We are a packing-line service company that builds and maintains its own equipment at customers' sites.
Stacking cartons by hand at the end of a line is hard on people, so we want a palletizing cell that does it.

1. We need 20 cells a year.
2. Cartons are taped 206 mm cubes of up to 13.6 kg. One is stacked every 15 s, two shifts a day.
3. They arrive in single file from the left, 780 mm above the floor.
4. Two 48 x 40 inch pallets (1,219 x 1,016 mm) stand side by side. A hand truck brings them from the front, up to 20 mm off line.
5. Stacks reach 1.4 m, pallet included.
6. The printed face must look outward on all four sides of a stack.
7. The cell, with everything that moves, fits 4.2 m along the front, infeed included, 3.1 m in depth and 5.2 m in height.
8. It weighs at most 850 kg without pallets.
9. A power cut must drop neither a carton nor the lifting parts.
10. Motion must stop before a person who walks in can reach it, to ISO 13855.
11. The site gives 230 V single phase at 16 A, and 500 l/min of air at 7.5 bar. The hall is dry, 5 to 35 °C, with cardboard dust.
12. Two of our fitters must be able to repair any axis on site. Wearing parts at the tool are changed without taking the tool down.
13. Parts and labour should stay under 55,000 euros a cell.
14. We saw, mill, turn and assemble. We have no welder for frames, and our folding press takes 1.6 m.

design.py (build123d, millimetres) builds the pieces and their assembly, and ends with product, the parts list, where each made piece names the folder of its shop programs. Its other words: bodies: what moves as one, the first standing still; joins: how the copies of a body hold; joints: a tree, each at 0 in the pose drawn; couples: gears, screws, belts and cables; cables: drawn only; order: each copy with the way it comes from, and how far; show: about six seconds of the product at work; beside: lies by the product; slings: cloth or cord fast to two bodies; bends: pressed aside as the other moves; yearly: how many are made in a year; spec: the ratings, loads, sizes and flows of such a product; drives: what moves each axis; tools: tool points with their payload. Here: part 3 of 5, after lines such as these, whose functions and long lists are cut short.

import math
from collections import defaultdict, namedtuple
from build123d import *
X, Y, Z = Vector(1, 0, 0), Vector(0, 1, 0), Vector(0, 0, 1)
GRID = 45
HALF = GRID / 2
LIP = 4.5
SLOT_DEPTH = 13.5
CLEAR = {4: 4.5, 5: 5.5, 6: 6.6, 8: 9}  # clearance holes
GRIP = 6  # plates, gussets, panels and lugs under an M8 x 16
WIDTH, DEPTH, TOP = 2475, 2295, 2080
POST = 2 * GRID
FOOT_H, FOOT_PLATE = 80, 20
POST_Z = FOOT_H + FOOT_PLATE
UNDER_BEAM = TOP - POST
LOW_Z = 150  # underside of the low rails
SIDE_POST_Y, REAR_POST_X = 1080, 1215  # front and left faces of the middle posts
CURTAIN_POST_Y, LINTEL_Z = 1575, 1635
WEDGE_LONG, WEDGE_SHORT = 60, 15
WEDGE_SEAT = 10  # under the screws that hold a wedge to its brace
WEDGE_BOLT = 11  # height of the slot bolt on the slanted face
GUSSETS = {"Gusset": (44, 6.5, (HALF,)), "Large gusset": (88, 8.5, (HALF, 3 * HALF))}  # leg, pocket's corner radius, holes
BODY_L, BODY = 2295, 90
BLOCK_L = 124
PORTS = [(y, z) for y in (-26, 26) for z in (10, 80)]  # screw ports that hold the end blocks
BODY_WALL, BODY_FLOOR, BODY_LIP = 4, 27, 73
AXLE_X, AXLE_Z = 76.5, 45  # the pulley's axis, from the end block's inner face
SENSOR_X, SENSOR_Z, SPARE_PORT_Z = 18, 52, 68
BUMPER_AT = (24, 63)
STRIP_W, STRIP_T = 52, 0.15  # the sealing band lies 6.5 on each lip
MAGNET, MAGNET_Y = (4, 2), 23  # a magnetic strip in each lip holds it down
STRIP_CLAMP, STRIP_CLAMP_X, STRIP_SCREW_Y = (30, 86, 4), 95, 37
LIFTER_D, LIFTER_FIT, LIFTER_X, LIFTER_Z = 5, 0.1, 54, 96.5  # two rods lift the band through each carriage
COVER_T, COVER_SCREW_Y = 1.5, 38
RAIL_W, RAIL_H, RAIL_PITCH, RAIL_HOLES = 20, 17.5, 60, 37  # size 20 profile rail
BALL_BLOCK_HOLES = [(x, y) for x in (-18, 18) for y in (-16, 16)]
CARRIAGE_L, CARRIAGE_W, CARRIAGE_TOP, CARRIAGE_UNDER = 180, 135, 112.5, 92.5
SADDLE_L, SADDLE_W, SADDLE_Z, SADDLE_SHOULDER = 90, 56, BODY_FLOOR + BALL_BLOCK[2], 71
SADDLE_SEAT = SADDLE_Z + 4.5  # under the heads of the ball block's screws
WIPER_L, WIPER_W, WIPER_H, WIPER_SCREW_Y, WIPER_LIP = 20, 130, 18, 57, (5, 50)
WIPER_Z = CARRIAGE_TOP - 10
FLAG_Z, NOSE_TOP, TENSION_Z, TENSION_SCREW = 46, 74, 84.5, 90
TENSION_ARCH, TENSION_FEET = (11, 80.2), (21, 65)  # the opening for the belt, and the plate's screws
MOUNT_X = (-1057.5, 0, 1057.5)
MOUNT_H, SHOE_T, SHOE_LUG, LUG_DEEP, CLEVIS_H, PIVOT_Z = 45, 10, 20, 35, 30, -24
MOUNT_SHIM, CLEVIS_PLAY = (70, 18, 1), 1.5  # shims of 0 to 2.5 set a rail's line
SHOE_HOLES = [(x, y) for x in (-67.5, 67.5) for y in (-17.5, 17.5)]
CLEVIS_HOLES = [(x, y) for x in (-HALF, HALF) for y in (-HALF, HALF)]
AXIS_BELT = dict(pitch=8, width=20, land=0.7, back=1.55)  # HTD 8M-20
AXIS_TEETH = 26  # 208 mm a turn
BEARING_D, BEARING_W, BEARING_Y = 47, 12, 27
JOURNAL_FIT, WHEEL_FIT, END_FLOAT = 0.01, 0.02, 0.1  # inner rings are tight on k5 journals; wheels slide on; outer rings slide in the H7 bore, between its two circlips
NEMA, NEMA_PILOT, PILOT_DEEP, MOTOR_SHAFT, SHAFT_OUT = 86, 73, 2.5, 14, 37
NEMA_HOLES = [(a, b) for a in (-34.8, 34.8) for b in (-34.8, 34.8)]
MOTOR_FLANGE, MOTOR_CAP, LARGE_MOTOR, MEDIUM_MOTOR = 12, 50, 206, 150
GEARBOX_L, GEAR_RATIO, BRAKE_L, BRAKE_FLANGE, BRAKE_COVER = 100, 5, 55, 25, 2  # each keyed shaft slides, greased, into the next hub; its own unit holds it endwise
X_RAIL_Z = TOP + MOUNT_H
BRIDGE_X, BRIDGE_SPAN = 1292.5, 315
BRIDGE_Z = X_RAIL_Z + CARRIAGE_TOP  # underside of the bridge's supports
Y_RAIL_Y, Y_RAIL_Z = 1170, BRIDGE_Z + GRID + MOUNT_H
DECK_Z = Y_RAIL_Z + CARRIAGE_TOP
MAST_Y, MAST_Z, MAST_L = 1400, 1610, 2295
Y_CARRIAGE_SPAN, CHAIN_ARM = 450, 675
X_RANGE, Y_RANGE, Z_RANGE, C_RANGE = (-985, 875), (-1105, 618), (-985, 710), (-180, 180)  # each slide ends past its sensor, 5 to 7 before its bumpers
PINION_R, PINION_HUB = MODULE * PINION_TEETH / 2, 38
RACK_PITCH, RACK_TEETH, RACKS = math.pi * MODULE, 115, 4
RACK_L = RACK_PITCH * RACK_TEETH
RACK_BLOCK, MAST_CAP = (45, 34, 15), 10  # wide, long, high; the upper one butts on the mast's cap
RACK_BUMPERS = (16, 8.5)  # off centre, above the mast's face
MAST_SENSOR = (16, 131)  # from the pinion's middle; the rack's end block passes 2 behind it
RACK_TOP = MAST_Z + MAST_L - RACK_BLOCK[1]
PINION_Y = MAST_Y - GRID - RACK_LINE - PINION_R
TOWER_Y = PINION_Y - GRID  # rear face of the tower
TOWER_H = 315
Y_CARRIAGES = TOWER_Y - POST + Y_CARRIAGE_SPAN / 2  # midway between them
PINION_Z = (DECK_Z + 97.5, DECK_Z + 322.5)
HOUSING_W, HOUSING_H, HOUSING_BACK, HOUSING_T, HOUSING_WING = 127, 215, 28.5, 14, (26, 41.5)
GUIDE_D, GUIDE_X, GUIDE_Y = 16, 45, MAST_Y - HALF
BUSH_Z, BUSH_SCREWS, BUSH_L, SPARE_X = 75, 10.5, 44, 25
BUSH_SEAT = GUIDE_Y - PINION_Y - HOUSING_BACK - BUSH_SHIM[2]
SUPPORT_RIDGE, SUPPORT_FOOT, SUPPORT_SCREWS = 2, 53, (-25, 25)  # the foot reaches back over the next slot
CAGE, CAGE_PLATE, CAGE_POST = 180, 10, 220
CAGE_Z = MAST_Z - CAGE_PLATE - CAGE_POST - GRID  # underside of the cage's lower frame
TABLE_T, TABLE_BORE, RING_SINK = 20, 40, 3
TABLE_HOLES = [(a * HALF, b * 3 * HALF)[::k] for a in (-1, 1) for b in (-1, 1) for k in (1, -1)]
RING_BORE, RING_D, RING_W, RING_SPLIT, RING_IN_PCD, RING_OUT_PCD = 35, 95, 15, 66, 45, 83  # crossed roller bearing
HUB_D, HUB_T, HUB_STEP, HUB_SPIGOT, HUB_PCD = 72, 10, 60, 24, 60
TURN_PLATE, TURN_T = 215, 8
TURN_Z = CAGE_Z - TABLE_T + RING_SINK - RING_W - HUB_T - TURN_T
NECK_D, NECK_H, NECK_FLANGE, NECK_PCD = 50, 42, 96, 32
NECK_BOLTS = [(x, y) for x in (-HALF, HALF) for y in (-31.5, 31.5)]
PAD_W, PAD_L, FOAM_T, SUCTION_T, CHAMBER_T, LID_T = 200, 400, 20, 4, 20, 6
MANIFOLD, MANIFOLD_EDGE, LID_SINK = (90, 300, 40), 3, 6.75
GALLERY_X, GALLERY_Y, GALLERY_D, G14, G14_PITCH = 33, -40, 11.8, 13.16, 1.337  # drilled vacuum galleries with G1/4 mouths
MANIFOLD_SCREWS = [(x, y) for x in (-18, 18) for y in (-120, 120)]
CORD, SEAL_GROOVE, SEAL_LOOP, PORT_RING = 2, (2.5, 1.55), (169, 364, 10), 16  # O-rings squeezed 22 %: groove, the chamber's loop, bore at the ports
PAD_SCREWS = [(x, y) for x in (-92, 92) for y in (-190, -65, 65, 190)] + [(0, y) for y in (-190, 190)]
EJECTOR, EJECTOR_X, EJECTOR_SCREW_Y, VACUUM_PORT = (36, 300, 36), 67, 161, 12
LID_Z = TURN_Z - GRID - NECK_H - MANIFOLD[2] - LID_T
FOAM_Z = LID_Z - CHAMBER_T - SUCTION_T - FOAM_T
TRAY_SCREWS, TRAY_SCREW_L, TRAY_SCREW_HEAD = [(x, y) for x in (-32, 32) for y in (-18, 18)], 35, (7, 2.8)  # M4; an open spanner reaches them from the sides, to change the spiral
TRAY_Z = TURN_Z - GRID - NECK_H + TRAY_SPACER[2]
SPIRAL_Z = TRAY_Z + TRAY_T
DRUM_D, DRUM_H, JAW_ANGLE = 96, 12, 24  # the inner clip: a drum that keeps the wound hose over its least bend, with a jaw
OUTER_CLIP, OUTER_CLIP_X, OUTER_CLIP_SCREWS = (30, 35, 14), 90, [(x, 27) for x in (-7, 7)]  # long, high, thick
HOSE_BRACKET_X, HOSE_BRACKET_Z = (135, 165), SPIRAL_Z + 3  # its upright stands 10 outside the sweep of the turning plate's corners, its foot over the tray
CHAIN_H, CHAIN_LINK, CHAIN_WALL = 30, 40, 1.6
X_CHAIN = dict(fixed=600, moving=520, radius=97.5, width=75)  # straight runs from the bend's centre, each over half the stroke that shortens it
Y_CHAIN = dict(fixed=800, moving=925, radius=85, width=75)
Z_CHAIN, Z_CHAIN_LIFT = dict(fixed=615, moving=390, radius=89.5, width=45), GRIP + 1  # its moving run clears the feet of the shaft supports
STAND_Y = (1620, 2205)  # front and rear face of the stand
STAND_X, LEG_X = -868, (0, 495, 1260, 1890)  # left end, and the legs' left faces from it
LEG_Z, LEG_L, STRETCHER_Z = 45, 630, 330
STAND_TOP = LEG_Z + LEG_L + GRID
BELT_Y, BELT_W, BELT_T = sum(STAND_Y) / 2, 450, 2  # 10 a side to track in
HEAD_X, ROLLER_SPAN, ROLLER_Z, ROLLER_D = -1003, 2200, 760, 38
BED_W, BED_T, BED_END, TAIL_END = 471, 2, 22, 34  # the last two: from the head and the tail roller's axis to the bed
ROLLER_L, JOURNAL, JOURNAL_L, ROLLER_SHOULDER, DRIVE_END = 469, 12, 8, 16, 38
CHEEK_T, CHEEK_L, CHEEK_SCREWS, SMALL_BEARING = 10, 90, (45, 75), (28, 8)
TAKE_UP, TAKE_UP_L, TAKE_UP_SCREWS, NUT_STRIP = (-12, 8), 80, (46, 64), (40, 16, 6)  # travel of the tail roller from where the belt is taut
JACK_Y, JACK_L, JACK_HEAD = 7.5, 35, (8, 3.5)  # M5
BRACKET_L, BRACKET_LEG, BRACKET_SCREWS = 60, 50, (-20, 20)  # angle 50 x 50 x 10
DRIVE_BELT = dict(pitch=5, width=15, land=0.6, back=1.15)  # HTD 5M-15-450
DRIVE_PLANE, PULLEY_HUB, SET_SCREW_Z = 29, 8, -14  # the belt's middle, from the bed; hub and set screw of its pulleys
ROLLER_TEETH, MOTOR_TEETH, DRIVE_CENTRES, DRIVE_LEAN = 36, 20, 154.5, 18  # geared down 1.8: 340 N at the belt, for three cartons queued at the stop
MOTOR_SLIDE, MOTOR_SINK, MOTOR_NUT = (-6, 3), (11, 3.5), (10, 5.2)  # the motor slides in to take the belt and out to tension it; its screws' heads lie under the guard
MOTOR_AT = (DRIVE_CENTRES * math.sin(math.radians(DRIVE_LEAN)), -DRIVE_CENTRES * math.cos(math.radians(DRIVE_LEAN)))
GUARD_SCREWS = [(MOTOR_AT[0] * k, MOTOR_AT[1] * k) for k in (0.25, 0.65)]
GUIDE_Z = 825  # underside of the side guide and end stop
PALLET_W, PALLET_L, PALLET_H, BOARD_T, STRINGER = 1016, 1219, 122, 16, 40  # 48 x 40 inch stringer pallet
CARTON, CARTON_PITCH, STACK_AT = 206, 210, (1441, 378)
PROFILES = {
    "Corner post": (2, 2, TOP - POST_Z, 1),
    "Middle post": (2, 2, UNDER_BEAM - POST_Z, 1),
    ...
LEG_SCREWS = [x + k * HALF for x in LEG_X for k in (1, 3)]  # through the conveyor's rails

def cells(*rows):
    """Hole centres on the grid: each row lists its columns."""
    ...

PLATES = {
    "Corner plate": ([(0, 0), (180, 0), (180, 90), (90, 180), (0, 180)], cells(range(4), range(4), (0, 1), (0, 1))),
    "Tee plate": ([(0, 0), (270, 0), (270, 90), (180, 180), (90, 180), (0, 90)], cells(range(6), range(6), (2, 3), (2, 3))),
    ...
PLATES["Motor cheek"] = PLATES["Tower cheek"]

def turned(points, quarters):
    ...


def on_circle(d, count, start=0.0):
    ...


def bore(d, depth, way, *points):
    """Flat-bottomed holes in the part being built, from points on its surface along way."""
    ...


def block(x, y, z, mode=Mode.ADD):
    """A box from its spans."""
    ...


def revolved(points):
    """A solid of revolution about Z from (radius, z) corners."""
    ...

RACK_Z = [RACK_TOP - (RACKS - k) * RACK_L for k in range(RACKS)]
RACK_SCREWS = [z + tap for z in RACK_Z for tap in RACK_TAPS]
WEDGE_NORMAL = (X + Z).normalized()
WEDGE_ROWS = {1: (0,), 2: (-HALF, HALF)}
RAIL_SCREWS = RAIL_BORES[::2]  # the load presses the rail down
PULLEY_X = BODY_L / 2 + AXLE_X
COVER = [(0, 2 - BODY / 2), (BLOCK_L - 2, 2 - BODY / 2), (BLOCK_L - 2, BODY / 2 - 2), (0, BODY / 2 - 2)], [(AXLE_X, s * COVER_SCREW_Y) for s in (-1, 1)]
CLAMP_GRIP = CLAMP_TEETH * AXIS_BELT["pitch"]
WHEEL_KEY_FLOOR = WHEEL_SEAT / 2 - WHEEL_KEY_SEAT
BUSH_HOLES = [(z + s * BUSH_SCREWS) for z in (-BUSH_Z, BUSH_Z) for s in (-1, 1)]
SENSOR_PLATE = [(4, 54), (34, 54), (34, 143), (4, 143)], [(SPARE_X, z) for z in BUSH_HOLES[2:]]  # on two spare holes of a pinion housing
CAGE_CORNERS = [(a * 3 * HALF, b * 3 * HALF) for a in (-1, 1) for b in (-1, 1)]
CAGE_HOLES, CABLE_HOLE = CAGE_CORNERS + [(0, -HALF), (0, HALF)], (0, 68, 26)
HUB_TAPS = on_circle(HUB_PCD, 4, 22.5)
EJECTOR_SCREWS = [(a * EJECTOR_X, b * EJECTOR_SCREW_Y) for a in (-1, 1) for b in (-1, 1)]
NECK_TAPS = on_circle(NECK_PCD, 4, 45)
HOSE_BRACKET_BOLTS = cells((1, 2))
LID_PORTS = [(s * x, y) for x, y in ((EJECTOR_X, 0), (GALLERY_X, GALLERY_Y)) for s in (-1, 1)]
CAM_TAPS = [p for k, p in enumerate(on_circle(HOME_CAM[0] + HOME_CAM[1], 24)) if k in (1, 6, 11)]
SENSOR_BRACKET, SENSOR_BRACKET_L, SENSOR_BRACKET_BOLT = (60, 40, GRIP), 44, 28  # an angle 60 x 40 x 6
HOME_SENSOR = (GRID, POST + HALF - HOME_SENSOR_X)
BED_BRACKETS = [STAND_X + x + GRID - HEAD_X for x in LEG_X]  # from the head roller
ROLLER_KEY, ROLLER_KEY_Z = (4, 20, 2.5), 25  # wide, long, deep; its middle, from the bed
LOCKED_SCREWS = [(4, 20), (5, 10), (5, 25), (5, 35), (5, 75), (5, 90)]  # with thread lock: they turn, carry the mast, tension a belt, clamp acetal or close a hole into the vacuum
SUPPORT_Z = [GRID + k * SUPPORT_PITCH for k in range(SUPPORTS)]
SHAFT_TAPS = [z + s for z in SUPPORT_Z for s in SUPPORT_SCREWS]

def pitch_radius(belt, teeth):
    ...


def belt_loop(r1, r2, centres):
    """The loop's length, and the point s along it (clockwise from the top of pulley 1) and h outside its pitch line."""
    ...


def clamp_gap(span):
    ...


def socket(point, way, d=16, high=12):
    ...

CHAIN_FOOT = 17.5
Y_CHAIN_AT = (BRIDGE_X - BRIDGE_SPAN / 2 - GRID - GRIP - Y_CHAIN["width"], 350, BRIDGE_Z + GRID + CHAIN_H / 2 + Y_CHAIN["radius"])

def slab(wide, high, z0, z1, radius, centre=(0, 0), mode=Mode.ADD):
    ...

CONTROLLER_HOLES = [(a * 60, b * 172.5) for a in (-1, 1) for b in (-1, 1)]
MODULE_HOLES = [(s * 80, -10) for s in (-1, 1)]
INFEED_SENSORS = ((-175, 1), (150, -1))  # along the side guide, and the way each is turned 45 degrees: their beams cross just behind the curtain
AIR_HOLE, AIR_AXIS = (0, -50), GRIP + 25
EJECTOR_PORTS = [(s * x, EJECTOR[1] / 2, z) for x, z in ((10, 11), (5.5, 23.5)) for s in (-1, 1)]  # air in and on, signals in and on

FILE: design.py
def make_ejector():
    """Supply and blow-off valves, nozzles and silencer in one housing; it sucks through its underside."""
    wide, long, high = EJECTOR
    with BuildPart() as ejector:
        block((-wide / 2, wide / 2), (-long / 2, long / 2), (0, high - 6))
        fillet(ejector.edges().filter_by(Axis.Y).group_by(Axis.Z)[-1], 12)
        for y in (-120, -40, 40, 120):
            add(Solid.make_cylinder(wide / 2 - 1, 44, Plane((0, y - 22, high - wide / 2 + 1), z_dir=Y)))
        block((-9, 9), (-EJECTOR_SCREW_Y - 8, EJECTOR_SCREW_Y + 8), (0, 4))
        bore(CLEAR[5], 4, Z, *[(0, s * EJECTOR_SCREW_Y, 0) for s in (-1, 1)])
        bore(VACUUM_PORT, 15, Z, (0, 0, 0))
        for point, d in zip(EJECTOR_PORTS, (15, 15, 10, 10)):
            socket(point, Y, d, 6)
    return ejector.part


def make_gauge():
    with BuildPart() as gauge:
        revolved([(0, -10), (G14 / 2, -10), (G14 / 2, 0), (9, 0), (9, 16), (19, 16), (19, 36), (17, 36), (17, 34), (0, 34)])
    return gauge.part


def make_vacuum_switch():
    with BuildPart() as switch:
        revolved([(0, -10), (G14 / 2, -10), (G14 / 2, 0), (9, 0), (9, 16), (0, 16)])
        slab(66, 32, 16, 36, 3, (-12, 0))
    return switch.part


def make_pallet():
    deck = PALLET_H - BOARD_T
    with BuildPart() as pallet:
        for x in (0, (PALLET_W - STRINGER) / 2, PALLET_W - STRINGER):
            block((x, x + STRINGER), (0, PALLET_L), (BOARD_T, deck))
        with BuildSketch(Plane.YZ), Locations((265, BOARD_T), (PALLET_L - 265, BOARD_T)):  # notches for the forks
            RectangleRounded(230, 70, 20)
        extrude(amount=PALLET_W, mode=Mode.SUBTRACT)
        for k in range(7):
            y = k * (PALLET_L - 140) / 6
            block((0, PALLET_W), (y, y + 140), (deck, PALLET_H))
        for y, wide in ((0, 140), (390, 90), ((PALLET_L - 90) / 2, 90), (PALLET_L - 480, 90), (PALLET_L - 140, 140)):
            block((0, PALLET_W), (y, y + wide), (0, BOARD_T))
    return pallet.part


def make_carton():
    with BuildPart() as carton:
        Box(CARTON, CARTON, CARTON, align=Align.MIN)
        chamfer(carton.edges(), 1.5)
    return carton.part


# ======================================================================== where each copy goes, and in what order

PLACES, BODIES, NUTS = defaultdict(list), defaultdict(list), defaultdict(list)
MEMBERS, GROUPS, JOINS, JOINTS, COUPLES, SLINGS, BENDS = [], [], [], [], [], [], []
NAMED = {}  # copies that the product speaks of
LOCKED = ", thread lock"


def at(point, x=X, z=Z):
    return Plane(point, x_dir=x, z_dir=z).location


def listed(v):
    return [round(c, 4) + 0.0 for c in v]


def cap(d, length):
    return f"Cap screw M{d}x{length}" + LOCKED * ((d, length) in LOCKED_SCREWS)


def sunk(d, length):
    return f"Countersunk screw M{d}x{length}{LOCKED}"


def flanged(d, length):
    return f"Flanged screw M{d}x{length}"


def button(d, length):
    return f"Button screw M{d}x{length}"


def slot_under(point, normal):
    """The profile that has a slot at this point of its face: its copy, and the way it runs."""
    for name, plane, (wide, high, length, _) in MEMBERS:
        p = point - plane.origin
        if 10 <= p.dot(plane.x_dir) <= length - 10:
            for out, across, deep, count in ((plane.z_dir, plane.y_dir, high, wide), (plane.y_dir, plane.z_dir, wide, high)):
                if abs(normal.dot(out)) > 0.999 and abs(p.dot(normal) - deep * HALF) < 0.01 and abs(abs(p.dot(across)) - (count - 1) * HALF) < 0.01:
                    return name, plane.x_dir
    return None


class Bench:
    """A run of assembly steps. Its copies belong to one body unless they say otherwise; plane is where its coordinates lie in the cell."""

    def __init__(self, body, plane=Plane.XY):
        self.body, self.plane, self.steps = body, plane, []

    def point(self, p):
        return self.plane.origin + self.way(p)

    def way(self, v):
        x, y, z = v
        return self.plane.x_dir * x + self.plane.y_dir * y + self.plane.z_dir * z

    def aside(self, origin=(0, 0, 0), x=X, z=Z, body=None):
        """A bench for a group that is built first and then taken in."""
        return Bench(body or self.body, Plane(self.point(origin), x_dir=self.way(x), z_dir=self.way(z)))

    def within(self, origin, x=X, z=Z):
        """The same run of steps in other coordinates."""
        bench = self.aside(origin, x, z)
        bench.steps = self.steps
        return bench

    def copy(self, piece, place=Location(), body=None):
        PLACES[piece].append(self.plane.location * place)
        name = f"{piece}-{len(PLACES[piece])}"
        BODIES[body or self.body].append(name)
        return name

    def step(self, names, way=None, travel=40, **more):
        if "path" in more:
            more["path"] = [listed(self.way(move)) for move in more["path"]]
        self.steps.append({"put": names, **({"from": listed(self.way(way)), "travel": travel} if way is not None and self.steps else {}), **more})
        return names

    def put(self, piece, place=Location(), way=None, travel=40, body=None, **more):
        return self.step([self.copy(piece, place, body)], way, travel, **more)[0]

    def unit(self, pieces, place, way, travel=60):
        return self.step([self.copy(piece, place) for piece in pieces], way, travel)

    def take(self, name, bench, way=None, travel=40, **more):
        name = f"{name} {sum(g['group'].rpartition(' ')[0] == name for g in GROUPS) + 1}"
        GROUPS.append({"group": name, "steps": bench.steps})
        self.step(["@" + name], way, travel, **more)

    def screws(self, piece, points, normal, body=None, travel=None):
        """Screws whose heads bear at these points."""
        travel = travel or int(piece.removesuffix(LOCKED).rpartition("x")[2]) + 1
        return self.step([self.copy(piece, Plane(p, z_dir=normal).location, body) for p in points], normal, travel)

    def bolts(self, points, normal, screw=button(8, 16), grip=GRIP, nut="Slot nut M8", loaded=True, travel=60):
        """Screws into these points of a face; where the face is a profile's, into slot nuts that were loaded into it before."""
        spots = [self.point(p) for p in points]
        while spots:
            spot, piece = spots.pop(0), nut
            if host := slot_under(spot, self.way(normal)):
                for other in [s for s in spots if abs(abs((s - spot).dot(host[1])) - GRID) < 0.01 and (s - spot).length < GRID + 0.01 and slot_under(s, self.way(normal)) == host][:1]:
                    spots.remove(other)  # neighbours in one slot share a nut
                    spot, piece = (spot + other) / 2, "Double slot nut M8"
                name = Bench(self.body).copy(piece, at(spot - self.way(normal) * LIP, host[1], self.way(normal)))
                if loaded:
                    NUTS[host[0]].append(name)
                else:
                    self.steps.insert(-1, {"put": [name], "from": listed(host[1]), "travel": GRID})
        return self.screws(screw, [Vector(p) + normal * grip for p in points], normal, travel=travel)

    def member(self, piece, start, along, up, way=None, travel=100):
        name = self.put(piece, at(start, along, up), way, travel)
        MEMBERS.append((name, Plane(self.point(start), x_dir=self.way(along), z_dir=self.way(up)), PROFILES[piece]))
        return name

    def gusset(self, corner, a, b, piece="Gusset", way=None, travel=None):
        """Its legs run along a and b."""
        leg, _, holes = GUSSETS[piece]
        self.put(piece, at(corner, a, b), way or (a + b).normalized(), travel or 1.7 * leg)
        for along, normal in ((a, b), (b, a)):
            self.bolts([Vector(corner) + along * s for s in holes], normal, travel=travel or leg + 2)

    def flat(self, piece, corner, u, v, normal, thick=GRIP):
        """A flat piece on a face, with its own x and y along u and v."""
        return self.put(piece, at(Vector(corner) + normal * (thick if u.cross(v).dot(normal) < 0 else 0), u, u.cross(v)), normal, 20)

    def plate(self, piece, corner, u, v, normal, holes=None):
        """A joining plate, with a screw in each hole that lies over a slot."""
        name = self.flat(piece, corner, u, v, normal)
        points = [Vector(corner) + u * a + v * b for a, b in holes or PLATES[piece][1]]
        self.bolts([p for p in points if slot_under(self.point(p), self.way(normal))], normal)
        return name

    def device(self, pieces, origin, x, z, holes=((0, 0),), way=None):
        names = self.unit(pieces, at(origin, x, z), way or z, 120 if way else 60)
        self.within(origin, x, z).bolts([(*p, 0) for p in holes], Z)
        return names

    def bearing(self, size, place, way, travel, body):
        """Gives its inner ring; the outer one slides in its seat."""
        return self.step([self.copy(f"Bearing {size} outer ring", place), self.copy(f"Bearing {size} inner ring", place, body)], way, travel)[1]

    def hinge(self, name, origin, axis, **more):
        JOINTS.append({"name": name, "type": "hinge", "on": self.body, "moves": name, "at": listed(self.point(origin)), "axis": listed(self.way(axis)), **more})


def slide(name, on, moves, origin, axis, span):
    JOINTS.append({"name": name, "type": "slide", "on": on, "moves": moves, "at": listed(origin), "axis": listed(axis), "range": list(span)})

def spoke(angle, a=Z, b=X):
    """The direction at an angle (radians) from a toward b."""
    return a * math.cos(angle) + b * math.sin(angle)


# ---- Frame

def post(bench, piece, x, y, way):
    leg = bench.aside((x + GRID, y + GRID, 0))
    leg.member(piece, (0, 0, POST_Z), Z, Y)
    leg.put("Foot plate", Pos(0, 0, FOOT_H), -Z)
    leg.screws(cap(8, 25), [(*p, FOOT_H + FOOT_PLATE / 2) for p in CLEVIS_HOLES], -Z)
    leg.unit(["Frame foot base", "Frame foot stud"], Location(), -Z, 50)
    bench.take("post", leg, way, 100)


def wedged(bench, piece, start, along, inward):
    """A profile with a wedge at each end; start is where its long edge meets what it braces."""
    wide, _, length, _ = PROFILES[piece]
    strut = bench.aside(start, along, inward)
    strut.member(piece, (WEDGE_LONG, 0, HALF), X, Z)
    ends = [strut.within((WEDGE_LONG, 0, 0), -X), strut.within((WEDGE_LONG + length, 0, 0))]
    for end in ends:
        end.put("Brace wedge" if wide == 2 else "Tie wedge", way=X)
        end.screws(cap(8, 25), [(WEDGE_SEAT, y, HALF) for y in WEDGE_ROWS[wide]], X)
    bench.take("brace", strut, -inward, 60)
    for end in ends:
        end.steps = bench.steps
        end.bolts([(WEDGE_LONG - WEDGE_BOLT, y, WEDGE_BOLT) for y in WEDGE_ROWS[wide]], -WEDGE_NORMAL, cap(8, 16), travel=100)


def brace_leg(piece):
    return (PROFILES[piece][2] + 2 * WEDGE_LONG) / math.sqrt(2)


def brace(bench, piece, x, y, away):
    wedged(bench, piece, (x, y, UNDER_BEAM - brace_leg(piece)), (away + Z).normalized(), (Z - away).normalized())


def build_frame(cell):
    right, rear, low, high = WIDTH - POST, DEPTH - POST, LOW_Z + GRID, TOP - GRID
    post(cell, "Corner post", 0, 0, None)
    cell.member("Front sill", (GRID, POST, low), Y, Z, Y)
    post(cell, "Middle post", 0, SIDE_POST_Y, Y)
    cell.member("Side sill", (GRID, SIDE_POST_Y + POST, low), Y, Z, Y)
    post(cell, "Corner post", 0, rear, Y)
    cell.member("Rear left sill", (POST, rear + GRID, low), X, Z, X)
    post(cell, "Middle post", REAR_POST_X, rear, X)
    cell.member("Rear right sill", (REAR_POST_X + POST, rear + GRID, low), X, Z, X)
    post(cell, "Corner post", right, rear, X)
    cell.member("Side sill", (right + GRID, SIDE_POST_Y + POST, low), Y, Z, -Y)
    post(cell, "Middle post", right, SIDE_POST_Y, -Y)
    cell.member("Front sill", (right + GRID, POST, low), Y, Z, -Y)
    post(cell, "Corner post", right, 0, -Y)
    for x in (0, right):
        cell.member("Side beam", (x + GRID, POST, high), Y, Z, Z)
    for y in (0, rear):
        cell.member("Long beam", (POST, y + GRID, high), X, Z, Z)
    for x, inward in ((0, X), (WIDTH, -X)):
        inner = x + inward.X * 3 * HALF
        for y, back in ((0, Y), (DEPTH, -Y)):
            cell.plate("Corner plate", (x, y, TOP), inward, -Z, -back)
            cell.plate("Corner plate", (x, y, TOP), back, -Z, -inward)
            cell.plate("Corner plate", (x, y, LOW_Z), back, Z, -inward)
            cell.gusset((inner, y + back.Y * POST, UNDER_BEAM), back, -Z, "Large gusset")
        cell.plate("Corner plate", (x, DEPTH, LOW_Z), inward, Z, Y)
        cell.plate("Tee plate", (x, SIDE_POST_Y - POST, LOW_Z), Y, Z, -inward)
        cell.gusset((inner, POST, LOW_Z + POST), Y, Z, "Large gusset")
        cell.gusset((x + inward.X * POST, rear + HALF, UNDER_BEAM), inward, -Z, travel=120)
        for y, away in ((SIDE_POST_Y, -Y), (SIDE_POST_Y + POST, Y)):
            for across in (inner, x + inward.X * HALF):
                cell.gusset((across, y, UNDER_BEAM), away, -Z, "Large gusset")
                cell.gusset((across, y, LOW_Z + POST), away, Z, "Large gusset")
        brace(cell, "Side brace", x + inward.X * GRID, SIDE_POST_Y, -Y)
        brace(cell, "Knee brace", x + inward.X * POST, GRID, inward)
    brace(cell, "Side brace", right + GRID, SIDE_POST_Y + POST, Y)
    cell.plate("Tee plate", (REAR_POST_X - POST, DEPTH, LOW_Z), X, Z, Y)
    for x, away in ((REAR_POST_X, -X), (REAR_POST_X + POST, X)):
        cell.gusset((x, rear + HALF, UNDER_BEAM), away, -Z, "Large gusset")
        brace(cell, "Rear brace", x, rear + GRID, away)
    inset = (WIDTH - PROFILES["Front tie"][2]) / 2 - WEDGE_LONG
    wedged(cell, "Front tie", (inset, HALF, UNDER_BEAM - brace_leg("Knee brace") + inset - POST), X, Z)
    cell.member("Lintel", (GRID, SIDE_POST_Y + POST, LINTEL_Z + HALF), Y, Z, -X)
    for x in (HALF, 3 * HALF):
        cell.gusset((x, rear, LINTEL_Z + GRID), -Y, Z)
        cell.gusset((x, SIDE_POST_Y + POST, LINTEL_Z), Y, -Z)


# ---- Belt actuators

def drive_shaft(bench, housing, wheel, rotor, way):
    """The wheel comes in by way and the shaft from +z; then a bearing and its circlip go in from each side."""
    wheel = bench.put(wheel, way=way, travel=120, body=rotor)
    spindle = bench.aside(body=rotor)
    shaft = spindle.put("Drive shaft")
    spindle.put("Key 8x25", at((-WHEEL_KEY_FLOOR, 0, 0), Z, -X), -X, 10)
    bench.take("keyed shaft", spindle, Z, 90)
    bench.put("Spacer sleeve", Pos(0, 0, -BEARING_Y), -Z, 40, rotor)
    for out in (Z, -Z):
        side = bench.within(out * BEARING_Y, X, out)
        JOINS.append([side.bearing(6005, Location(), Z, 25, rotor), shaft, "press"])
        JOINS.append([side.put("Circlip", Pos(0, 0, BEARING_W + END_FLOAT), Z, 10), housing, "snap"])
    bench.hinge(rotor, (0, 0, 0), Z)
    return wheel


def motor(bench, size, face, out, sockets, key, rotor):
    """A motor whose flange is at face and whose shaft points along out."""
    place = at(face, out.cross(sockets), out)
    cap_at = place * Pos(0, 0, MOTOR_CAP / 2 - {"Large": LARGE_MOTOR, "Medium": MEDIUM_MOTOR}[size])
    return bench.step([bench.copy(f"{size} motor", place), bench.copy(f"{size} motor shaft", at(face, key, out), rotor), bench.copy(f"{size} motor sockets", cap_at)], -out, SHAFT_OUT + 5)


def brake(bench, face, out, lead, key, rotor):
    """A brake whose shaft points along out; gives the face that a motor or a cover goes on."""
    place = at(face, lead.cross(out), out)
    bench.step([bench.copy("Brake", place), bench.copy("Brake flange", place), bench.copy("Brake rotor", at(face, key, out), rotor)], -out, 130)
    return face - out * (BRAKE_L + BRAKE_FLANGE)


def motor_screws(bench, face, out, across, length):
    bench.within(face, across, out).screws(cap(6, length), [(*p, -MOTOR_FLANGE) for p in NEMA_HOLES], -Z, travel=length + LARGE_MOTOR)


def actuator(bench, origin, along, name, moves, centre, span, belt=None, drive=None, braked=None):
    """One rail on its three mounts, with two carriages span apart. drive and braked: the end, the side, and the way that the motor's and the brake's sockets look."""
    site = bench.within(origin, along)
    for x in MOUNT_X:
        site.put("Mount clevis", Pos(x, 0, 0), Z)
        site.bolts([(x + a, b, -MOUNT_H) for a, b in CLEVIS_HOLES], Z, cap(8, 16))
    rail = site.aside()
    body = rail.put("Actuator body")
    magnets = [rail.put("Magnetic strip", Pos(0, s * MAGNET_Y, BODY), Z, 10) for s in (-1, 1)]
    JOINS.extend([magnet, body, "glue"] for magnet in magnets)
    rail.put("Profile rail", Pos(0, 0, BODY_FLOOR), Z, BODY)
    rail.screws(cap(5, 16), [(x, 0, BODY_FLOOR + RAIL_H / 2) for x in RAIL_SCREWS], Z, travel=BODY)
    clamps, sliders, riders, pulleys, keys = [], [], [], {}, {}
    belt_end = (clamp_gap(span) - span) / 2
    for end in (-1, 1):
        slider = rail.aside((centre + end * span / 2, 0, 0), X * end, body=moves)
        slider.put("Ball block", Pos(0, 0, BODY_FLOOR))
        carriage = slider.put("Carriage", way=Z)
        slider.screws(button(5, 10), [(*p, SADDLE_SEAT) for p in BALL_BLOCK_HOLES], Z, travel=60)
        riders.append(carriage)
        if belt:
            clamps.append(slider.put("Belt clamp", Pos(belt_end, 0, 0), X, 80))
            slider.put("Tension plate", at((-SADDLE_L / 2, 0, 0), -Y, -X), -X)
            slider.screws(cap(4, 20), [(-SADDLE_L / 2 - GRIP, s * TENSION_FEET[0], TENSION_FEET[1]) for s in (-1, 1)], -X)
            sliders.append(slider)
        for s in (-1, 1):
            rod = slider.put("Strip lifter", at((s * LIFTER_X, 0, LIFTER_Z), X, Y), Y, CARRIAGE_W + 5)
            JOINS.append([rod, carriage, "press"])
            wiper = slider.within((s * CARRIAGE_L / 2, 0, WIPER_Z), X * s)
            riders += [rod, wiper.put("Wiper", way=X)]
            wiper.screws(cap(5, 35), [(WIPER_L, k * WIPER_SCREW_Y, 0) for k in (-1, 1)], X)
        rail.take("carriage", slider, X * end, BODY_L / 2 - end * centre)
    for end in (-1, 1):
        head = rail.aside((end * BODY_L / 2, 0, 0), X * end)
        housing = head.put("Pulley end block" if belt else "Guide end block")
        head.screws("Bumper", [(0, s * BUMPER_AT[0], BUMPER_AT[1]) for s in (-1, 1)], -X, travel=10)
        ports = [(-1, SENSOR_Z), (1, SENSOR_Z), (1, SPARE_PORT_Z)]
        if belt:
            r = pitch_radius(AXIS_BELT, AXIS_TEETH)
            groove = (PULLEY_X + centre + clamp_gap(span) / 2 + AXIS_BELT["pitch"] / 2) % AXIS_BELT["pitch"] / r
            keys[end] = spoke(groove)
            axle = head.within((AXLE_X, 0, AXLE_Z), spoke(groove * end), -Y)
            rotor = f"{name} {'pulley' if end == drive[0] else 'idler'}"
            pulleys[end] = drive_shaft(axle, housing, "Axis pulley", rotor, axle.plane.to_local_coords(axle.plane.origin + head.way(-X)))
            side, _ = ports.pop(ports.index((drive[1] * end, SENSOR_Z)))
            head.screws("Proximity sensor", [(SENSOR_X, side * BODY / 2, SENSOR_Z)], Y * side, travel=35)
            head.screws(button(6, 10), [(BLOCK_L, 0, TENSION_Z)], X)
        for side, z in ports:
            head.screws("Port plug", [(SENSOR_X, side * BODY / 2, z)], Y * side, travel=10)
        rail.take("end block", head, X * end, 60)
        head.steps = rail.steps
        head.screws(cap(8, 130), [(BLOCK_L - 9, *p) for p in PORTS], X)
    if belt:
        band = rail.put(belt, at((-PULLEY_X, 0, AXLE_Z), X, -Y), in_place="threaded")
        for end in (-1, 1):
            rotor = f"{name} {'pulley' if end == drive[0] else 'idler'}"
            COUPLES.append({"follows": rotor, "drive": name[0], "ratio": -end * 360 / (AXIS_TEETH * AXIS_BELT["pitch"]), "between": [pulleys[end], clamps[end > 0]], "belt": band})
    for slider in sliders:  # both go in through the body's open top; the screws are drawn up through the end blocks, once the two carriages are tied together
        slider.steps = rail.steps
        slider.put("Belt keeper", Pos(belt_end, 0, TENSION_Z), path=[X * 170, Z * 30])
        slider.put(cap(5, TENSION_SCREW), at((belt_end + CLAMP_GRIP, 0, TENSION_Z), Y, X), path=[X * 200, Z * 30])
    strip = rail.put(f"{name[0].upper()} cover strip", in_place="threaded")
    BENDS.extend([strip, rider] for rider in riders)
    JOINS.extend([strip, magnet, "magnet"] for magnet in magnets)
    for end in (-1, 1):
        head = rail.within((end * BODY_L / 2, 0, 0), X * end)
        head.put("Strip clamp", Pos(STRIP_CLAMP_X, 0, BODY + STRIP_T), Z)
        head.screws(button(4, 10), [(STRIP_CLAMP_X, s * STRIP_SCREW_Y, BODY + STRIP_T + STRIP_CLAMP[2]) for s in (-1, 1)], Z)
        head.put("End block cover", Pos(0, 0, -COVER_T), -Z)
        head.screws(button(4, 6), [(*p, -COVER_T) for p in COVER[1]], -Z)
    for x in MOUNT_X:
        rail.put("Mount shoe", Pos(x, 0, 0), -Z)
        rail.screws(cap(6, 20), [(x + a, b, -SHOE_T) for a, b in SHOE_HOLES], -Z)
    site.take("actuator", rail, Z, 60)
    site.step([site.copy("Mount shim", at((x, SHOE_LUG / 2 + MOUNT_SHIM[2], PIVOT_Z), X, -Y)) for x in MOUNT_X], -X, POST)
    site.screws(cap(8, 35), [(x, -SHOE_LUG / 2, PIVOT_Z) for x in MOUNT_X], -Y, travel=100)
    if belt:
        (end, side, sockets), (brake_end, brake_side, lead) = drive, braked
        face, screw = Vector(end * PULLEY_X, side * BODY / 2, AXLE_Z), 20
        if brake_end == end:  # between the end block and the motor
            face, screw = brake(site, face, Y * -side, lead, keys[end], f"{name} pulley"), 100
        else:  # on the idler's shaft
            back = brake(site, Vector(brake_end * PULLEY_X, brake_side * BODY / 2, AXLE_Z), Y * -brake_side, lead, keys[brake_end], f"{name} idler")
            cover = site.within(back, X, Y * brake_side)
            cover.put("Brake cover", way=Z)
            cover.screws(cap(6, 90), [(*p, BRAKE_COVER) for p in NEMA_HOLES], Z)
        NAMED[f"{name} motor"] = motor(site, "Large", face, Y * -side, sockets, keys[end], f"{name} pulley")
        motor_screws(site, face, Y * -side, X, screw)


def build_bridge(cell):
    rear = DEPTH - GRID
    actuator(cell, (WIDTH / 2, GRID, X_RAIL_Z), X, "x front", "bridge", BRIDGE_X - WIDTH / 2, BRIDGE_SPAN, "X belt", (-1, 1, -X), (1, 1, -Z))  # the brakes lie behind the right end blocks
    actuator(cell, (WIDTH / 2, rear, X_RAIL_Z), X, "x rear", "bridge", BRIDGE_X - WIDTH / 2, BRIDGE_SPAN, "X belt", (-1, -1, -X), (1, 1, -Z))
    slide("x", "frame", "bridge", (BRIDGE_X, GRID, X_RAIL_Z + BODY_FLOOR + RAIL_H / 2), X, X_RANGE)
    bridge = cell.within((0, 0, 0))
    bridge.body = "bridge"
    beams, left, z = (BRIDGE_X - BRIDGE_SPAN / 2, BRIDGE_X + BRIDGE_SPAN / 2), BRIDGE_X - BRIDGE_SPAN / 2 - GRID, BRIDGE_Z + HALF
    bridge.member("Bar 405", (left, GRID, z), X, Z, Z)
    bridge.member(f"Bar {CHAIN_ARM}", (left, rear, z), X, Z, Z)
    for x in beams:
        bridge.member("Bridge support", (x, GRID + HALF, z), Y, Z, Z)
        for y, out in ((GRID, -Y), (rear, Y)):
            for s in (-1, 1):
                bridge.gusset((x + s * HALF, y + out.Y * HALF, BRIDGE_Z), out, Z)
                bridge.gusset((x + s * GRID, y - out.Y * GRID, BRIDGE_Z), X * s, Z)
    bridge.member("Y chain tray", (left - GRID, 5 * GRID, z), Y, Z, -X)
    for y in (8 * GRID, 22 * GRID):
        bridge.plate("Splice plate", (left - POST, y, BRIDGE_Z), X, Y, -Z, cells(range(4)))
    arm = left + CHAIN_ARM - HALF
    bridge.member("Bar 135", (arm, rear + HALF, z), Y, Z, Y)
    bridge.gusset((arm - HALF, rear + HALF, z), -X, Y)
    tray_x, (x, y, _) = 13 * GRID, X_CHAIN_AT
    cell.member("X chain tray", (tray_x, DEPTH + GRID, TOP - HALF), X, Z, Y)
    for k in (1, 14, 28):
        cell.gusset((tray_x + k * GRID, DEPTH, TOP - GRID), Y, -Z, way=Y)
    SLINGS.append([cell.put("X drag chain", at(X_CHAIN_AT, X, -Y), Y, 120), "frame", "bridge"])
    cell.bolts([(x + X_CHAIN["fixed"] + CHAIN_FOOT, DEPTH + 3 * HALF, TOP)], Z)
    bridge.bolts([(x + X_CHAIN["moving"] + HALF, DEPTH + 3 * HALF, BRIDGE_Z + GRID)], Z)
    centre = Y_CARRIAGES - Y_RAIL_Y
    actuator(bridge, (beams[0], Y_RAIL_Y, Y_RAIL_Z), Y, "y guide", "carriage", centre, Y_CARRIAGE_SPAN)
    actuator(bridge, (beams[1], Y_RAIL_Y, Y_RAIL_Z), Y, "y", "carriage", centre, Y_CARRIAGE_SPAN, "Y belt", (1, -1, -X), (1, -1, Z))
    slide("y", "bridge", "carriage", (beams[1], MAST_Y, Y_RAIL_Z + BODY_FLOOR + RAIL_H / 2), Y, Y_RANGE)


# ---- Tower and mast

def gearbox(bench, piece, face, out, across, key, body, joint, rotor):
    """Its output turns with that body, on that joint."""
    _, output, hub = bench.step([bench.copy(piece, at(face, across, out)), bench.copy(piece + " output", at(face, key, out), body), bench.copy(piece + " input", at(face, across, out), rotor)], -out, 45)
    bench.hinge(rotor, face - out * (GEARBOX_L - 25), -out)
    COUPLES.append({"follows": rotor, "drive": joint, "ratio": GEAR_RATIO, "between": [hub, output], "unit": True})


def build_tower(cell):
    tower = cell.within((BRIDGE_X, TOWER_Y, DECK_Z))
    tower.body = "carriage"
    beam, side = BRIDGE_SPAN / 2, BRIDGE_SPAN / 2 + GRID
    tower.member("Deck beam", (-side, -POST, HALF), X, Z, Z)
    tower.member("Bar 225", (GRID - beam, -HALF, HALF), X, Z, Z)
    for s in (-1, 1):
        tower.member("Tower post", (s * beam, -HALF, 0), Z, Y, Z)
        tower.member("Bar 450", (s * (side - HALF), 0, HALF), Y, Z, Z)
        for k in (-1, 1):
            tower.gusset((s * beam + k * HALF, -3 * GRID, 0), -Y, Z)
            tower.gusset((s * beam + k * HALF, -GRID, GRID), -Y, Z, "Large gusset")
            tower.gusset((s * beam, Y_CARRIAGE_SPAN - POST + k * 3 * HALF, 0), X * -s, Z)
    tower.member("Bar 405", (-side, -HALF, TOWER_H - HALF), X, Z, Z)
    for s in (-1, 1):
        tower.plate("Corner plate", (s * side, -GRID, TOWER_H), X * -s, -Z, -Y)
        holes = PLATES["Tower cheek"][1]
        tower.plate("Tower cheek" if s < 0 else "Motor cheek", (s * side, -GRID, 0), Y, Z, X * s, holes[1:-1] if s < 0 else holes[:-1])

    mast = cell.aside((BRIDGE_X, MAST_Y, 0), body="mast")
    mast.member("Mast", (0, 0, MAST_Z), Z, Y)
    rack_z = RACK_Z[0]
    racks = [mast.put("Rack", at((0, -GRID, z), Z, -Y), Z, MAST_Z + MAST_L - z + 10) for z in RACK_Z]
    mast.screws(cap(5, 75), [(0, GRID - SLOT_DEPTH, z) for z in RACK_SCREWS], Y, travel=POST)
    for s in (-1, 1):
        guide = mast.aside((s * HALF, -HALF, MAST_Z), Z * -s, X * s)
        guide.put("Guide shaft", at((0, 0, GUIDE_X - HALF), Z, X * -s))
        guide.step([guide.copy("Shaft support", Pos(-s * z, 0, 0)) for z in SUPPORT_Z], -Z)
        guide.screws(cap(5, 25), [(-s * z, 0, -SUPPORT_RIDGE) for z in SHAFT_TAPS], -Z)
        mast.take("guide", guide, X * s)
        guide.steps = mast.steps
        guide.bolts([(-s * z, GRID, 0) for z in SHAFT_TAPS], Z, sunk(5, 16), nut="Slot nut M5")
    for z in sorted((p + k * BUSH_Z for p in PINION_Z for k in (-1, 1)), reverse=True):
        mast.step([mast.copy("Ball bushing", at((s * GUIDE_X, -HALF, z), X * s, Z * s), "carriage") for s in (-1, 1)], -Z, z - MAST_Z + BUSH_L)
        mast.step([mast.copy("Bushing shim", at((s * GUIDE_X, -HALF - BUSH_SEAT, z), X * -s, -Y), "carriage") for s in (-1, 1)], -Y, 20)
    keys = {}
    for name, z in zip(("z lower", "z upper"), PINION_Z):
        drive = cell.aside((BRIDGE_X, PINION_Y, z), body="carriage")
        housing = drive.put("Pinion housing")
        keys[name] = spoke((z - rack_z - RACK_PITCH / 2) % RACK_PITCH / PINION_R, Y, -Z)
        axle = drive.within((0, 0, 0), keys[name], X)
        pinion = drive_shaft(axle, housing, "Pinion", name + " pinion", Vector(keys[name].Y, X.cross(keys[name]).Y, 0))
        COUPLES.append({"follows": name + " pinion", "drive": "z", "ratio": math.degrees(1 / PINION_R), "between": [pinion, racks[int((z - rack_z) // RACK_L)]]})
        holder = drive.within((0, HOUSING_BACK - HOUSING_T - GRIP, 0), X * (1 if z == PINION_Z[1] else -1), -Y)
        holder.put("Sensor plate", Pos(0, 0, -GRIP), Z)
        holder.screws(button(6, 16), [(*p, 0) for p in SENSOR_PLATE[1]], Z)
        holder.screws("Short proximity sensor", [(*MAST_SENSOR, 0)], Z, travel=10)
        mast.take("pinion housing", drive, -Y, 60)
        drive.steps = mast.steps
        drive.screws(cap(6, 25), [(s * GUIDE_X, HOUSING_BACK - HOUSING_T, h) for s in (-1, 1) for h in BUSH_HOLES], -Y)
    cell.take("mast", mast, Z, 1200)
    slide("z", "carriage", "mast", (BRIDGE_X + GUIDE_X, GUIDE_Y, PINION_Z[0]), Z, Z_RANGE)
    for s in (-1, 1):
        tower.gusset((s * HALF, 0, GRID), -Y, Z, "Large gusset")
        tower.gusset((s * HALF, 0, TOWER_H), -Y, Z)
    mast.steps = cell.steps
    (wide, long, high), (off, up) = RACK_BLOCK, RACK_BUMPERS
    for z, out in ((rack_z, -Z), (RACK_TOP, Z)):
        end = mast.within((0, -GRID, z + out.Z * long / 2), out, -Y)
        end.put("Rack end block", way=Z)
        end.bolts([(0, 0, 0)], Z, cap(8, 16), loaded=out.Z < 0)
        end.screws("Bumper", [(-long / 2, s * off, up) for s in (-1, 1)], -X, travel=10)
    mast.put("Mast cap", Pos(0, 0, MAST_Z + MAST_L), Z)
    mast.screws(button(8, 20), [(0, y, MAST_Z + MAST_L + MAST_CAP) for y in WEDGE_ROWS[2]], Z)
    carriage = Bench("carriage")
    carriage.steps = cell.steps
    for name, z in zip(("z lower", "z upper"), PINION_Z):
        face, rotor = Vector(BRIDGE_X + GRID, PINION_Y, z), name + " rotor"
        gearbox(carriage, "Gearbox", face, -X, Z, keys[name], name + " pinion", name + " pinion", rotor)
        face = brake(carriage, face + X * GEARBOX_L, -X, Y, Z, rotor)
        NAMED[name + " motor"] = motor(carriage, "Large", face, -X, -Y, Z, rotor)
        motor_screws(carriage, face, -X, Z, 200)


# ---- Tool cage, rotary axis and gripper

def build_tool(cell):
    mast = cell.within((BRIDGE_X, MAST_Y, 0))
    mast.body = "mast"
    roof = mast.put("Cage plate", Pos(0, 0, MAST_Z - CAGE_PLATE), -Z)
    JOINS.append([mast.put("Grommet", Pos(*CABLE_HOLE[:2], MAST_Z - CAGE_PLATE), Z, 20), roof, "snap"])
    mast.screws(cap(8, 25), [(0, s * HALF, MAST_Z - CAGE_PLATE) for s in (-1, 1)], -Z)
    cage = mast.aside()
    under, ring_z = CAGE_Z - TABLE_T, CAGE_Z - TABLE_T + RING_SINK - RING_W
    cage.put("Rotary table", Pos(0, 0, under))
    cage.step([cage.copy("Roller bearing outer ring", Pos(0, 0, ring_z)), cage.copy("Roller bearing inner ring", Pos(0, 0, ring_z), "tool")], -Z)
    cage.screws(cap(4, 20), [(*p, ring_z + 4.4) for p in on_circle(RING_OUT_PCD, 8, 22.5)], -Z)
    cage.put("Rotary hub", Pos(0, 0, ring_z - HUB_T), -Z, body="tool")
    cage.screws(cap(4, 20), [(*p, ring_z - HUB_T + 4.5) for p in on_circle(RING_IN_PCD, 8)], -Z, "tool")
    face = Vector(0, 0, CAGE_Z)
    gearbox(cage, "Rotary gearbox", face, -Z, X, X, "tool", "c", "c rotor")
    NAMED["c motor"] = motor(cage, "Medium", face + Z * GEARBOX_L, -Z, -Y, X, "c rotor")
    motor_screws(cage, face + Z * GEARBOX_L, -Z, X, 120)
    JOINTS.append({"name": "c", "type": "hinge", "on": "mast", "moves": "tool", "at": [BRIDGE_X, MAST_Y, ring_z + RING_W / 2], "axis": [0, 0, 1], "range": list(C_RANGE)})
    e, z = 3 * HALF, CAGE_Z + HALF
    front = cage.member("Bar 225", (-POST, -e, z), X, Z, -Y)
    cage.member("Bar 180", (-e, -GRID, z), Y, Z, -X)
    cage.member("Bar 90", (e, -GRID, z), Y, Z, X)
    cage.member("Bar 180", (-GRID, e, z), X, Z, Y)
    cage.bolts([(*p, CAGE_Z) for p in TABLE_HOLES], -Z, cap(8, 16))
    JOINS.append([cage.put("End cap", at((-POST, -e, z), Y, -X), -X, 15), front, "press"])
    for p in CAGE_CORNERS:
        cage.member("Cage post", (*p, MAST_Z - CAGE_PLATE), -Z, Y, Z)
    for k in range(4):
        for s in (-1, 1):
            (corner, inward) = turned([(s * GRID, -e), (-s, 0)], k)
            cage.gusset((*corner, CAGE_Z + GRID), Vector(*inward, 0), Z, way=Z)
    cage.plate("Splice plate", (-POST, -POST, MAST_Z - CAGE_PLATE - POST), Y, Z, -X)
    holder = cage.within((POST + HALF, -GRID, z - SENSOR_BRACKET_BOLT), Y)
    holder.put("Sensor bracket", way=Z)
    holder.bolts([(0, 0, SENSOR_BRACKET_BOLT)], X)
    holder.screws("Proximity sensor", [(*HOME_SENSOR, GRIP)], Z, travel=35)
    cell.take("cage", cage, -Z, 60)
    mast.screws(cap(8, 25), [(*p, MAST_Z) for p in CAGE_CORNERS], Z)

    tool = mast.within((0, 0, 0))
    tool.body = "tool"
    disc = tool.aside((0, 0, TURN_Z))
    disc.put("Turning plate")
    disc.put("Home cam", Pos(0, 0, TURN_T), Z)
    disc.screws(sunk(5, 16), [(*p, 0) for p in CAM_TAPS], -Z)
    tool.take("turning plate", disc, -Z, 60)
    tool.screws(sunk(5, 16), [(*p, TURN_Z) for p in HUB_TAPS], -Z)
    bar = tool.member("Gripper bar", (0, -POST, TURN_Z - HALF), Y, Z, -Z)
    for s in (-1, 1):
        JOINS.append([tool.put("Wide end cap", at((0, s * POST, TURN_Z - HALF), X, Y * s), Y * s, 60), bar, "press"])
        for y in (-GRID, GRID):
            tool.gusset((s * GRID, y, TURN_Z), X * s, -Z)
    neck_z, lid_top = TURN_Z - GRID - NECK_H, LID_Z + LID_T
    tool.put("Neck", Pos(0, 0, neck_z), -Z)
    tool.bolts([(*p, TURN_Z - GRID) for p in NECK_BOLTS], -Z)
    manifold = tool.aside()
    manifold.put("Manifold", Pos(0, 0, lid_top))
    manifold.step([manifold.copy("Tray spacer", Pos(*p, neck_z)) for p in TRAY_SCREWS], Z)
    manifold.put("Hose tray", Pos(0, 0, TRAY_Z), Z)
    manifold.put("Inner hose clip", Pos(0, 0, SPIRAL_Z), Z)
    manifold.screws(f"Hexagon screw M4x{TRAY_SCREW_L}", [(*p, SPIRAL_Z + DRUM_H) for p in TRAY_SCREWS], Z)
    tool.take("manifold", manifold, -Z, 60)
    tool.screws(cap(6, 20), [(*p, neck_z - 8) for p in NECK_TAPS], -Z, travel=60)
    end, z = MANIFOLD[1] / 2, lid_top + MANIFOLD[2] / 2
    tool.put("Vacuum gauge", at((GALLERY_X, -end, z), X, -Y), -Y, 15)
    tool.put("Vacuum switch", at((-GALLERY_X, -end, z), X, -Y), -Y, 15)
    lid = tool.aside()
    lid.put("Gripper lid", Pos(0, 0, LID_Z))
    lid.step([lid.copy("Port O-ring", Pos(*p, lid_top - SEAL_GROOVE[1] / 2)) for p in LID_PORTS], Z, 10)
    lid.step([lid.copy("Ejector", Pos(s * EJECTOR_X, 0, lid_top)) for s in (-1, 1)], Z)
    lid.screws(cap(5, 10), [(*p, lid_top + 4) for p in EJECTOR_SCREWS], Z)
    tool.take("lid", lid, -Z, 60)
    tool.screws(sunk(6, 16), [(*p, LID_Z) for p in MANIFOLD_SCREWS], -Z)
    chamber = tool.aside((0, 0, LID_Z - CHAMBER_T))
    chamber.put("Vacuum chamber")
    for z, out in ((0, -Z), (CHAMBER_T, Z)):
        chamber.put("Chamber O-ring", Pos(0, 0, z - out.Z * SEAL_GROOVE[1] / 2), out, 10)
    tool.take("chamber", chamber, -Z, 40)
    plate = tool.put("Suction plate", Pos(0, 0, FOAM_Z + FOAM_T), -Z)
    for spots, travel in ((PAD_SCREWS[:-1], 90), (PAD_SCREWS[-1:], 60)):  # they come in over the hose tray; the last one lies behind the neck
        tool.screws(cap(4, 30), [(*p, lid_top) for p in spots], Z, travel=travel)
    JOINS.append([tool.put("Foam pad", Pos(0, 0, FOAM_Z), -Z), plate, "glue"])
    bracket = mast.aside()
    bracket.flat("Hose bracket", (0, CAGE / 2, CAGE_Z), X, Z, Y)
    clip = bracket.within((OUTER_CLIP_X, CAGE / 2 + GRIP, HOSE_BRACKET_Z), -X, Y)
    clip.put("Outer hose clip", way=Z)
    clip.screws(cap(4, 20), [(*p, OUTER_CLIP[2]) for p in OUTER_CLIP_SCREWS], Z)
    mast.take("hose bracket", bracket, path=[Y * 20, X * CAGE, -Y * DEPTH])
    mast.bolts([(x, CAGE / 2, CAGE_Z + z) for x, z in HOSE_BRACKET_BOLTS], Y)



X_CHAIN_AT = (BRIDGE_X - BRIDGE_SPAN / 2 - GRID + CHAIN_ARM - GRID - X_CHAIN["moving"], DEPTH + 3 * HALF + X_CHAIN["width"] / 2, TOP + CHAIN_H / 2 + X_CHAIN["radius"])
Z_CHAIN_AT = (BRIDGE_X - HALF - Z_CHAIN_LIFT - CHAIN_H / 2 - Z_CHAIN["radius"], MAST_Y + GRID, DECK_Z + HALF + CHAIN_FOOT + Z_CHAIN["fixed"])


def build_chains(cell):
    def on(body):
        bench = cell.within((0, 0, 0))
        bench.body = body
        return bench

    x, y, _ = Y_CHAIN_AT
    cheek = x + Y_CHAIN["width"] + GRIP
    SLINGS.append([on("bridge").put("Y drag chain", at(Y_CHAIN_AT, Y, X), -X, 120), "bridge", "carriage"])
    on("bridge").bolts([(cheek - HALF, y + Y_CHAIN["fixed"] + CHAIN_FOOT, BRIDGE_Z + GRID)], Z)
    SLINGS.append([on("carriage").put("Z drag chain", at(Z_CHAIN_AT, -Z, -Y), Z, 700), "carriage", "mast"])
    on("carriage").bolts([(cheek, y, DECK_Z + HALF) for y in (TOWER_Y + HALF, MAST_Y + HALF)], -X, button(8, 20), GRIP + 4)
    on("mast").bolts([(BRIDGE_X - HALF, MAST_Y + HALF, Z_CHAIN_AT[2] - Z_CHAIN["moving"] - CHAIN_FOOT)], -X)
    on("mast").plate("Mast bracket", (BRIDGE_X - HALF, MAST_Y, MAST_Z + MAST_L - 60), Y, -Z, -X)

# ---- Conveyor

def build_belt_unit(stand):
    unit = stand.aside((HEAD_X, BELT_Y, ROLLER_Z))
    beds = [unit.put("Conveyor bed"), unit.put("Bed extension", way=X)]
    for x in BED_BRACKETS:
        for out in (-Y, Y):
            bracket = unit.within(X * x + out * (BED_W / 2) + Z * (STAND_TOP - ROLLER_Z), out)
            bracket.put("Bed bracket", way=X)
            bracket.screws(button(6, 10), [(-BED_T, s, ROLLER_Z - STAND_TOP) for s in BRACKET_SCREWS], -X)
    rollers = {}
    for name, x, inward in (("head roller", 0, X), ("tail roller", ROLLER_SPAN, -X)):
        for out in (-Y, Y):
            cheek = unit.aside(X * x + out * (BED_W / 2), inward, out)
            cheek.put("Take-up cheek" if x else "Drive plate" if out.Y < 0 else "Roller cheek")
            inner = cheek.bearing(6001, Location(), -Z, 15, name)
            if x:
                bracket = x - BED_BRACKETS[-1] - BRACKET_L / 2
                cheek.put("Jack screw" + LOCKED, at((bracket - JACK_HEAD[1], JACK_Y, CHEEK_T / 2), Y, X), X, JACK_L)
            unit.take("roller cheek", cheek, out, 45)
            cheek.steps = unit.steps
            if x:
                cheek.put("Nut strip", Pos(0, 0, -BED_T - NUT_STRIP[2]), -Z, 20)
                cheek.screws(flanged(6, 20), [(s, 0, CHEEK_T) for s in TAKE_UP_SCREWS], Z)
            else:
                cheek.screws(button(6, 10), [(s, 0, -BED_T) for s in CHEEK_SCREWS], -Z)
            if out.Y < 0:
                rollers[name] = unit.put(name.capitalize(), at((x, 0, 0), spoke(roller_phase()[0], X, Z) if x == 0 else X, -Y), Y, 60, name)
            JOINS.append([inner, rollers[name], "press"])
        unit.hinge(name, (x, 0, 0), Y)
    belt = unit.put("Conveyor belt", in_place="threaded")  # it is drawn round the rollers open, and its lace is pinned with the take-up slack
    JOINS.extend([belt, bed, "rests"] for bed in beds)  # its upper run lies on the bed; the rollers' crown keeps it to the middle
    COUPLES.append({"follows": "tail roller", "drive": "head roller", "between": [rollers["tail roller"], rollers["head roller"]], "belt": belt})
    drive = unit.within((0, -BED_W / 2, 0), X, -Y)
    key, motor_key = (spoke(a, X, Y) for a in roller_phase())
    face = Vector(*MOTOR_AT, 0)
    NAMED["conveyor motor"] = motor(drive, "Medium", face, Z, Y, motor_key, "conveyor rotor")
    drive.screws(button(6, 25), [face + (*p, CHEEK_T - MOTOR_SINK[1]) for p in NEMA_HOLES], Z)
    drive.step([drive.copy("Square nut M6", Pos(face + (*p, -MOTOR_FLANGE - MOTOR_NUT[1]))) for p in NEMA_HOLES], -Z, MEDIUM_MOTOR)  # the motor's notches keep them from turning
    drive.hinge("conveyor rotor", face, -Z)
    drive.put("Key 4x20", at(key * (JOURNAL / 2 - ROLLER_KEY[2]) + Z * ROLLER_KEY_Z, Z, key), key, 10, "head roller")
    pulleys = []
    for piece, centre, groove, shaft, body in (("Roller pulley", Vector(), key, JOURNAL, "head roller"), ("Motor pulley", face, motor_key, MOTOR_SHAFT, "conveyor rotor")):
        wheel = drive.within(centre + Z * DRIVE_PLANE, groove)
        pulleys.append(wheel.put(piece, way=Z, body=body))
        wheel.screws("Set screw M5x6" + LOCKED, [(0, shaft / 2 + 6, SET_SCREW_Z)], Y, body, 20)
    belt = drive.put("Drive belt", at(Z * DRIVE_PLANE, face.normalized()), in_place="wound")  # it is laid over the pulleys with the motor slid in
    COUPLES.append({"follows": "conveyor rotor", "drive": "head roller", "between": pulleys[::-1], "belt": belt})
    drive.put("Belt guard", Pos(0, 0, CHEEK_T), Z)
    drive.screws(cap(4, 30), [(*p, CHEEK_T + 22) for p in GUARD_SCREWS], Z)
    stand.take("belt unit", unit, Z, 250)
    stand.bolts([(STAND_X + x + GRID, y, STAND_TOP) for x in LEG_X for y in (STAND_Y[0] + HALF, STAND_Y[1] - HALF)], Z, button(8, 20), CHEEK_T)


def roller_phase():
    """Where a groove of the roller's and of the motor's pulley lies, from +x toward +z, so that both take the belt's teeth."""
    p, lean = DRIVE_BELT["pitch"], math.atan2(MOTOR_AT[1], MOTOR_AT[0])
    length, run, point = belt_loop(*(pitch_radius(DRIVE_BELT, n) for n in (ROLLER_TEETH, MOTOR_TEETH)), DRIVE_CENTRES)
    teeth = [point((round(s / p) + 0.5) * p, 0) for s in (length - 6 * p, run + 6 * p)]
    return [lean + math.atan2(y, x - c) for (x, y), c in zip(teeth, (0, DRIVE_CENTRES))]


def build_conveyor(cell):
    stand = cell.aside()
    front, rear = STAND_Y[0] + HALF, STAND_Y[1] - HALF
    legs, rail_z, low = [STAND_X + x for x in LEG_X], STAND_TOP - HALF, STRETCHER_Z + HALF
    for y in (front, rear):
        side = stand.aside()
        side.member("Conveyor rail", (STAND_X, y, rail_z), X, Z)
        for x in legs:
            side.member("Conveyor leg", (x + GRID, y, LEG_Z), Z, Y, -Z)
            side.unit(["Conveyor foot base", "Conveyor foot stud"], Pos(x + HALF, y, 0), -Z, 30)
        side.screws(cap(8, 50), [(STAND_X + x, y, STAND_TOP - SLOT_DEPTH) for x in LEG_SCREWS], Z, travel=70)
        for a, b in zip(legs, legs[1:]):
            side.member(f"Bar {b - a - POST}", (a + POST, y, low), X, Z, -Y)
            side.gusset((a + POST, y, STRETCHER_Z), X, -Z)
            side.gusset((b, y, STRETCHER_Z), -X, -Z)
        stand.take("stand side", side, Y, 60)
        if y == front:
            for x in legs:
                stand.member("Bar 495", (x + HALF, front + HALF, low), Y, Z, Y)
                stand.gusset((x + HALF, front + HALF, STRETCHER_Z), Y, -Z)
    for x in legs:
        stand.gusset((x + HALF, rear - HALF, STRETCHER_Z), -Y, -Z)
    build_belt_unit(stand)
    cell.take("conveyor", stand, path=[[0, -20, 0], [0, 0, 340], [-2400, 0, 0]])
    cell.gusset((HALF, STAND_Y[1], STAND_TOP - GRID), -Y, -Z, travel=90)  # ties the stand to the frame
    cell.steps[-2] = {"put": cell.steps[-2]["put"], "path": [[0, 0, -60], [0, -100, 0]]}  # its upright screw comes in under the bed
    end = legs[-1] + POST
    cell.plate("Leg plate", (legs[2] - POST, STAND_Y[0], STAND_TOP), X, -Z, -Y)
    cell.plate("Corner plate", (end, STAND_Y[0], STAND_TOP), -X, -Z, -Y)
    guide_y, guide_z, stop_x, arm_z = STAND_Y[1] - 3 * HALF, GUIDE_Z + HALF, end + 2.5 * GRID, GUIDE_Z - 5 * GRID
    uprights = (STAND_X + 4.5 * GRID, end - 3.5 * GRID)
    for x in uprights:
        cell.member("Guide upright", (x, rear, STAND_TOP), Z, Y, Z)
        cell.gusset((x - HALF, rear, STAND_TOP), -X, Z)
    guide = cell.member("Side guide", (STAND_X, guide_y, guide_z), X, Z, -Y)
    JOINS.append([cell.put("End cap", at((STAND_X, guide_y, guide_z), Y, -X), -X, 15), guide, "press"])
    for x in uprights:
        cell.gusset((x + HALF, guide_y + HALF, guide_z), X, Y, way=X)
    cell.member("Bar 135", (end, front, arm_z - HALF), X, Z, X)
    cell.gusset((end, front, arm_z - GRID), X, -Z)
    cell.member("Bar 270", (stop_x, front, arm_z), Z, Y, Z)
    cell.plate("Angle plate", (stop_x + HALF, STAND_Y[0], arm_z - GRID), -X, Z, -Y)
    cell.member("Bar 450", (stop_x, front + HALF, guide_z), Y, Z, Z)
    cell.gusset((stop_x, front + HALF, GUIDE_Z), Y, -Z, way=X)
    cell.gusset((stop_x + HALF, guide_y - HALF, guide_z), X, -Y)  # behind the stop: the corner stays square for the carton
    cell.device(["Photo sensor"], (stop_x - HALF, front, GUIDE_Z), -Z, -X)
    cell.device(["Photo sensor"], (390, guide_y, GUIDE_Z + GRID), X, Z)
    for x, s in INFEED_SENSORS:
        cell.device(["Infeed muting sensor"], (x, guide_y, GUIDE_Z + GRID), (X * s - Y).normalized(), Z)
    for x in (legs[0] + 175, legs[1] + 173):
        cell.device(["Controller", "Controller back plate"], (x, STAND_Y[1], (low + rail_z) / 2), -X, Y, CONTROLLER_HOLES)
    for x in (legs[0] + 120, legs[1] + 5):
        cell.device(["Safety module", "Safety module face"], (x, STAND_Y[0], rail_z + 10), X, -Y, MODULE_HOLES)
    cell.device(["Air service unit", "Shut-off knob"], (legs[0] + 3 * HALF, STAND_Y[0], 410), X, -Y, [AIR_HOLE])
    cell.device(["Air service unit", "Shut-off knob"], (legs[3] - 170, front + HALF, low - AIR_HOLE[1]), -X, Y, [AIR_HOLE])
    cell.device(["Dump valve"], (legs[1], front, 455), -Y, -X)
    for x, y, z in ((legs[0] + 3 * HALF, STAND_Y[1], 250), (HALF, DEPTH, 400)):  # for the stand and for the frame
        cell.device(["Earth terminal"], (x, y, z), -X, Y)


# ---- Pallet station, guards and controls

def beam_end(cell, piece, point, inward):
    end = cell.within(point, inward, -Y)
    end.put(piece, way=Z)
    end.screws(cap(8, 25), [(0, y, WEDGE_SEAT) for y in WEDGE_ROWS[2]], Z, travel=60)
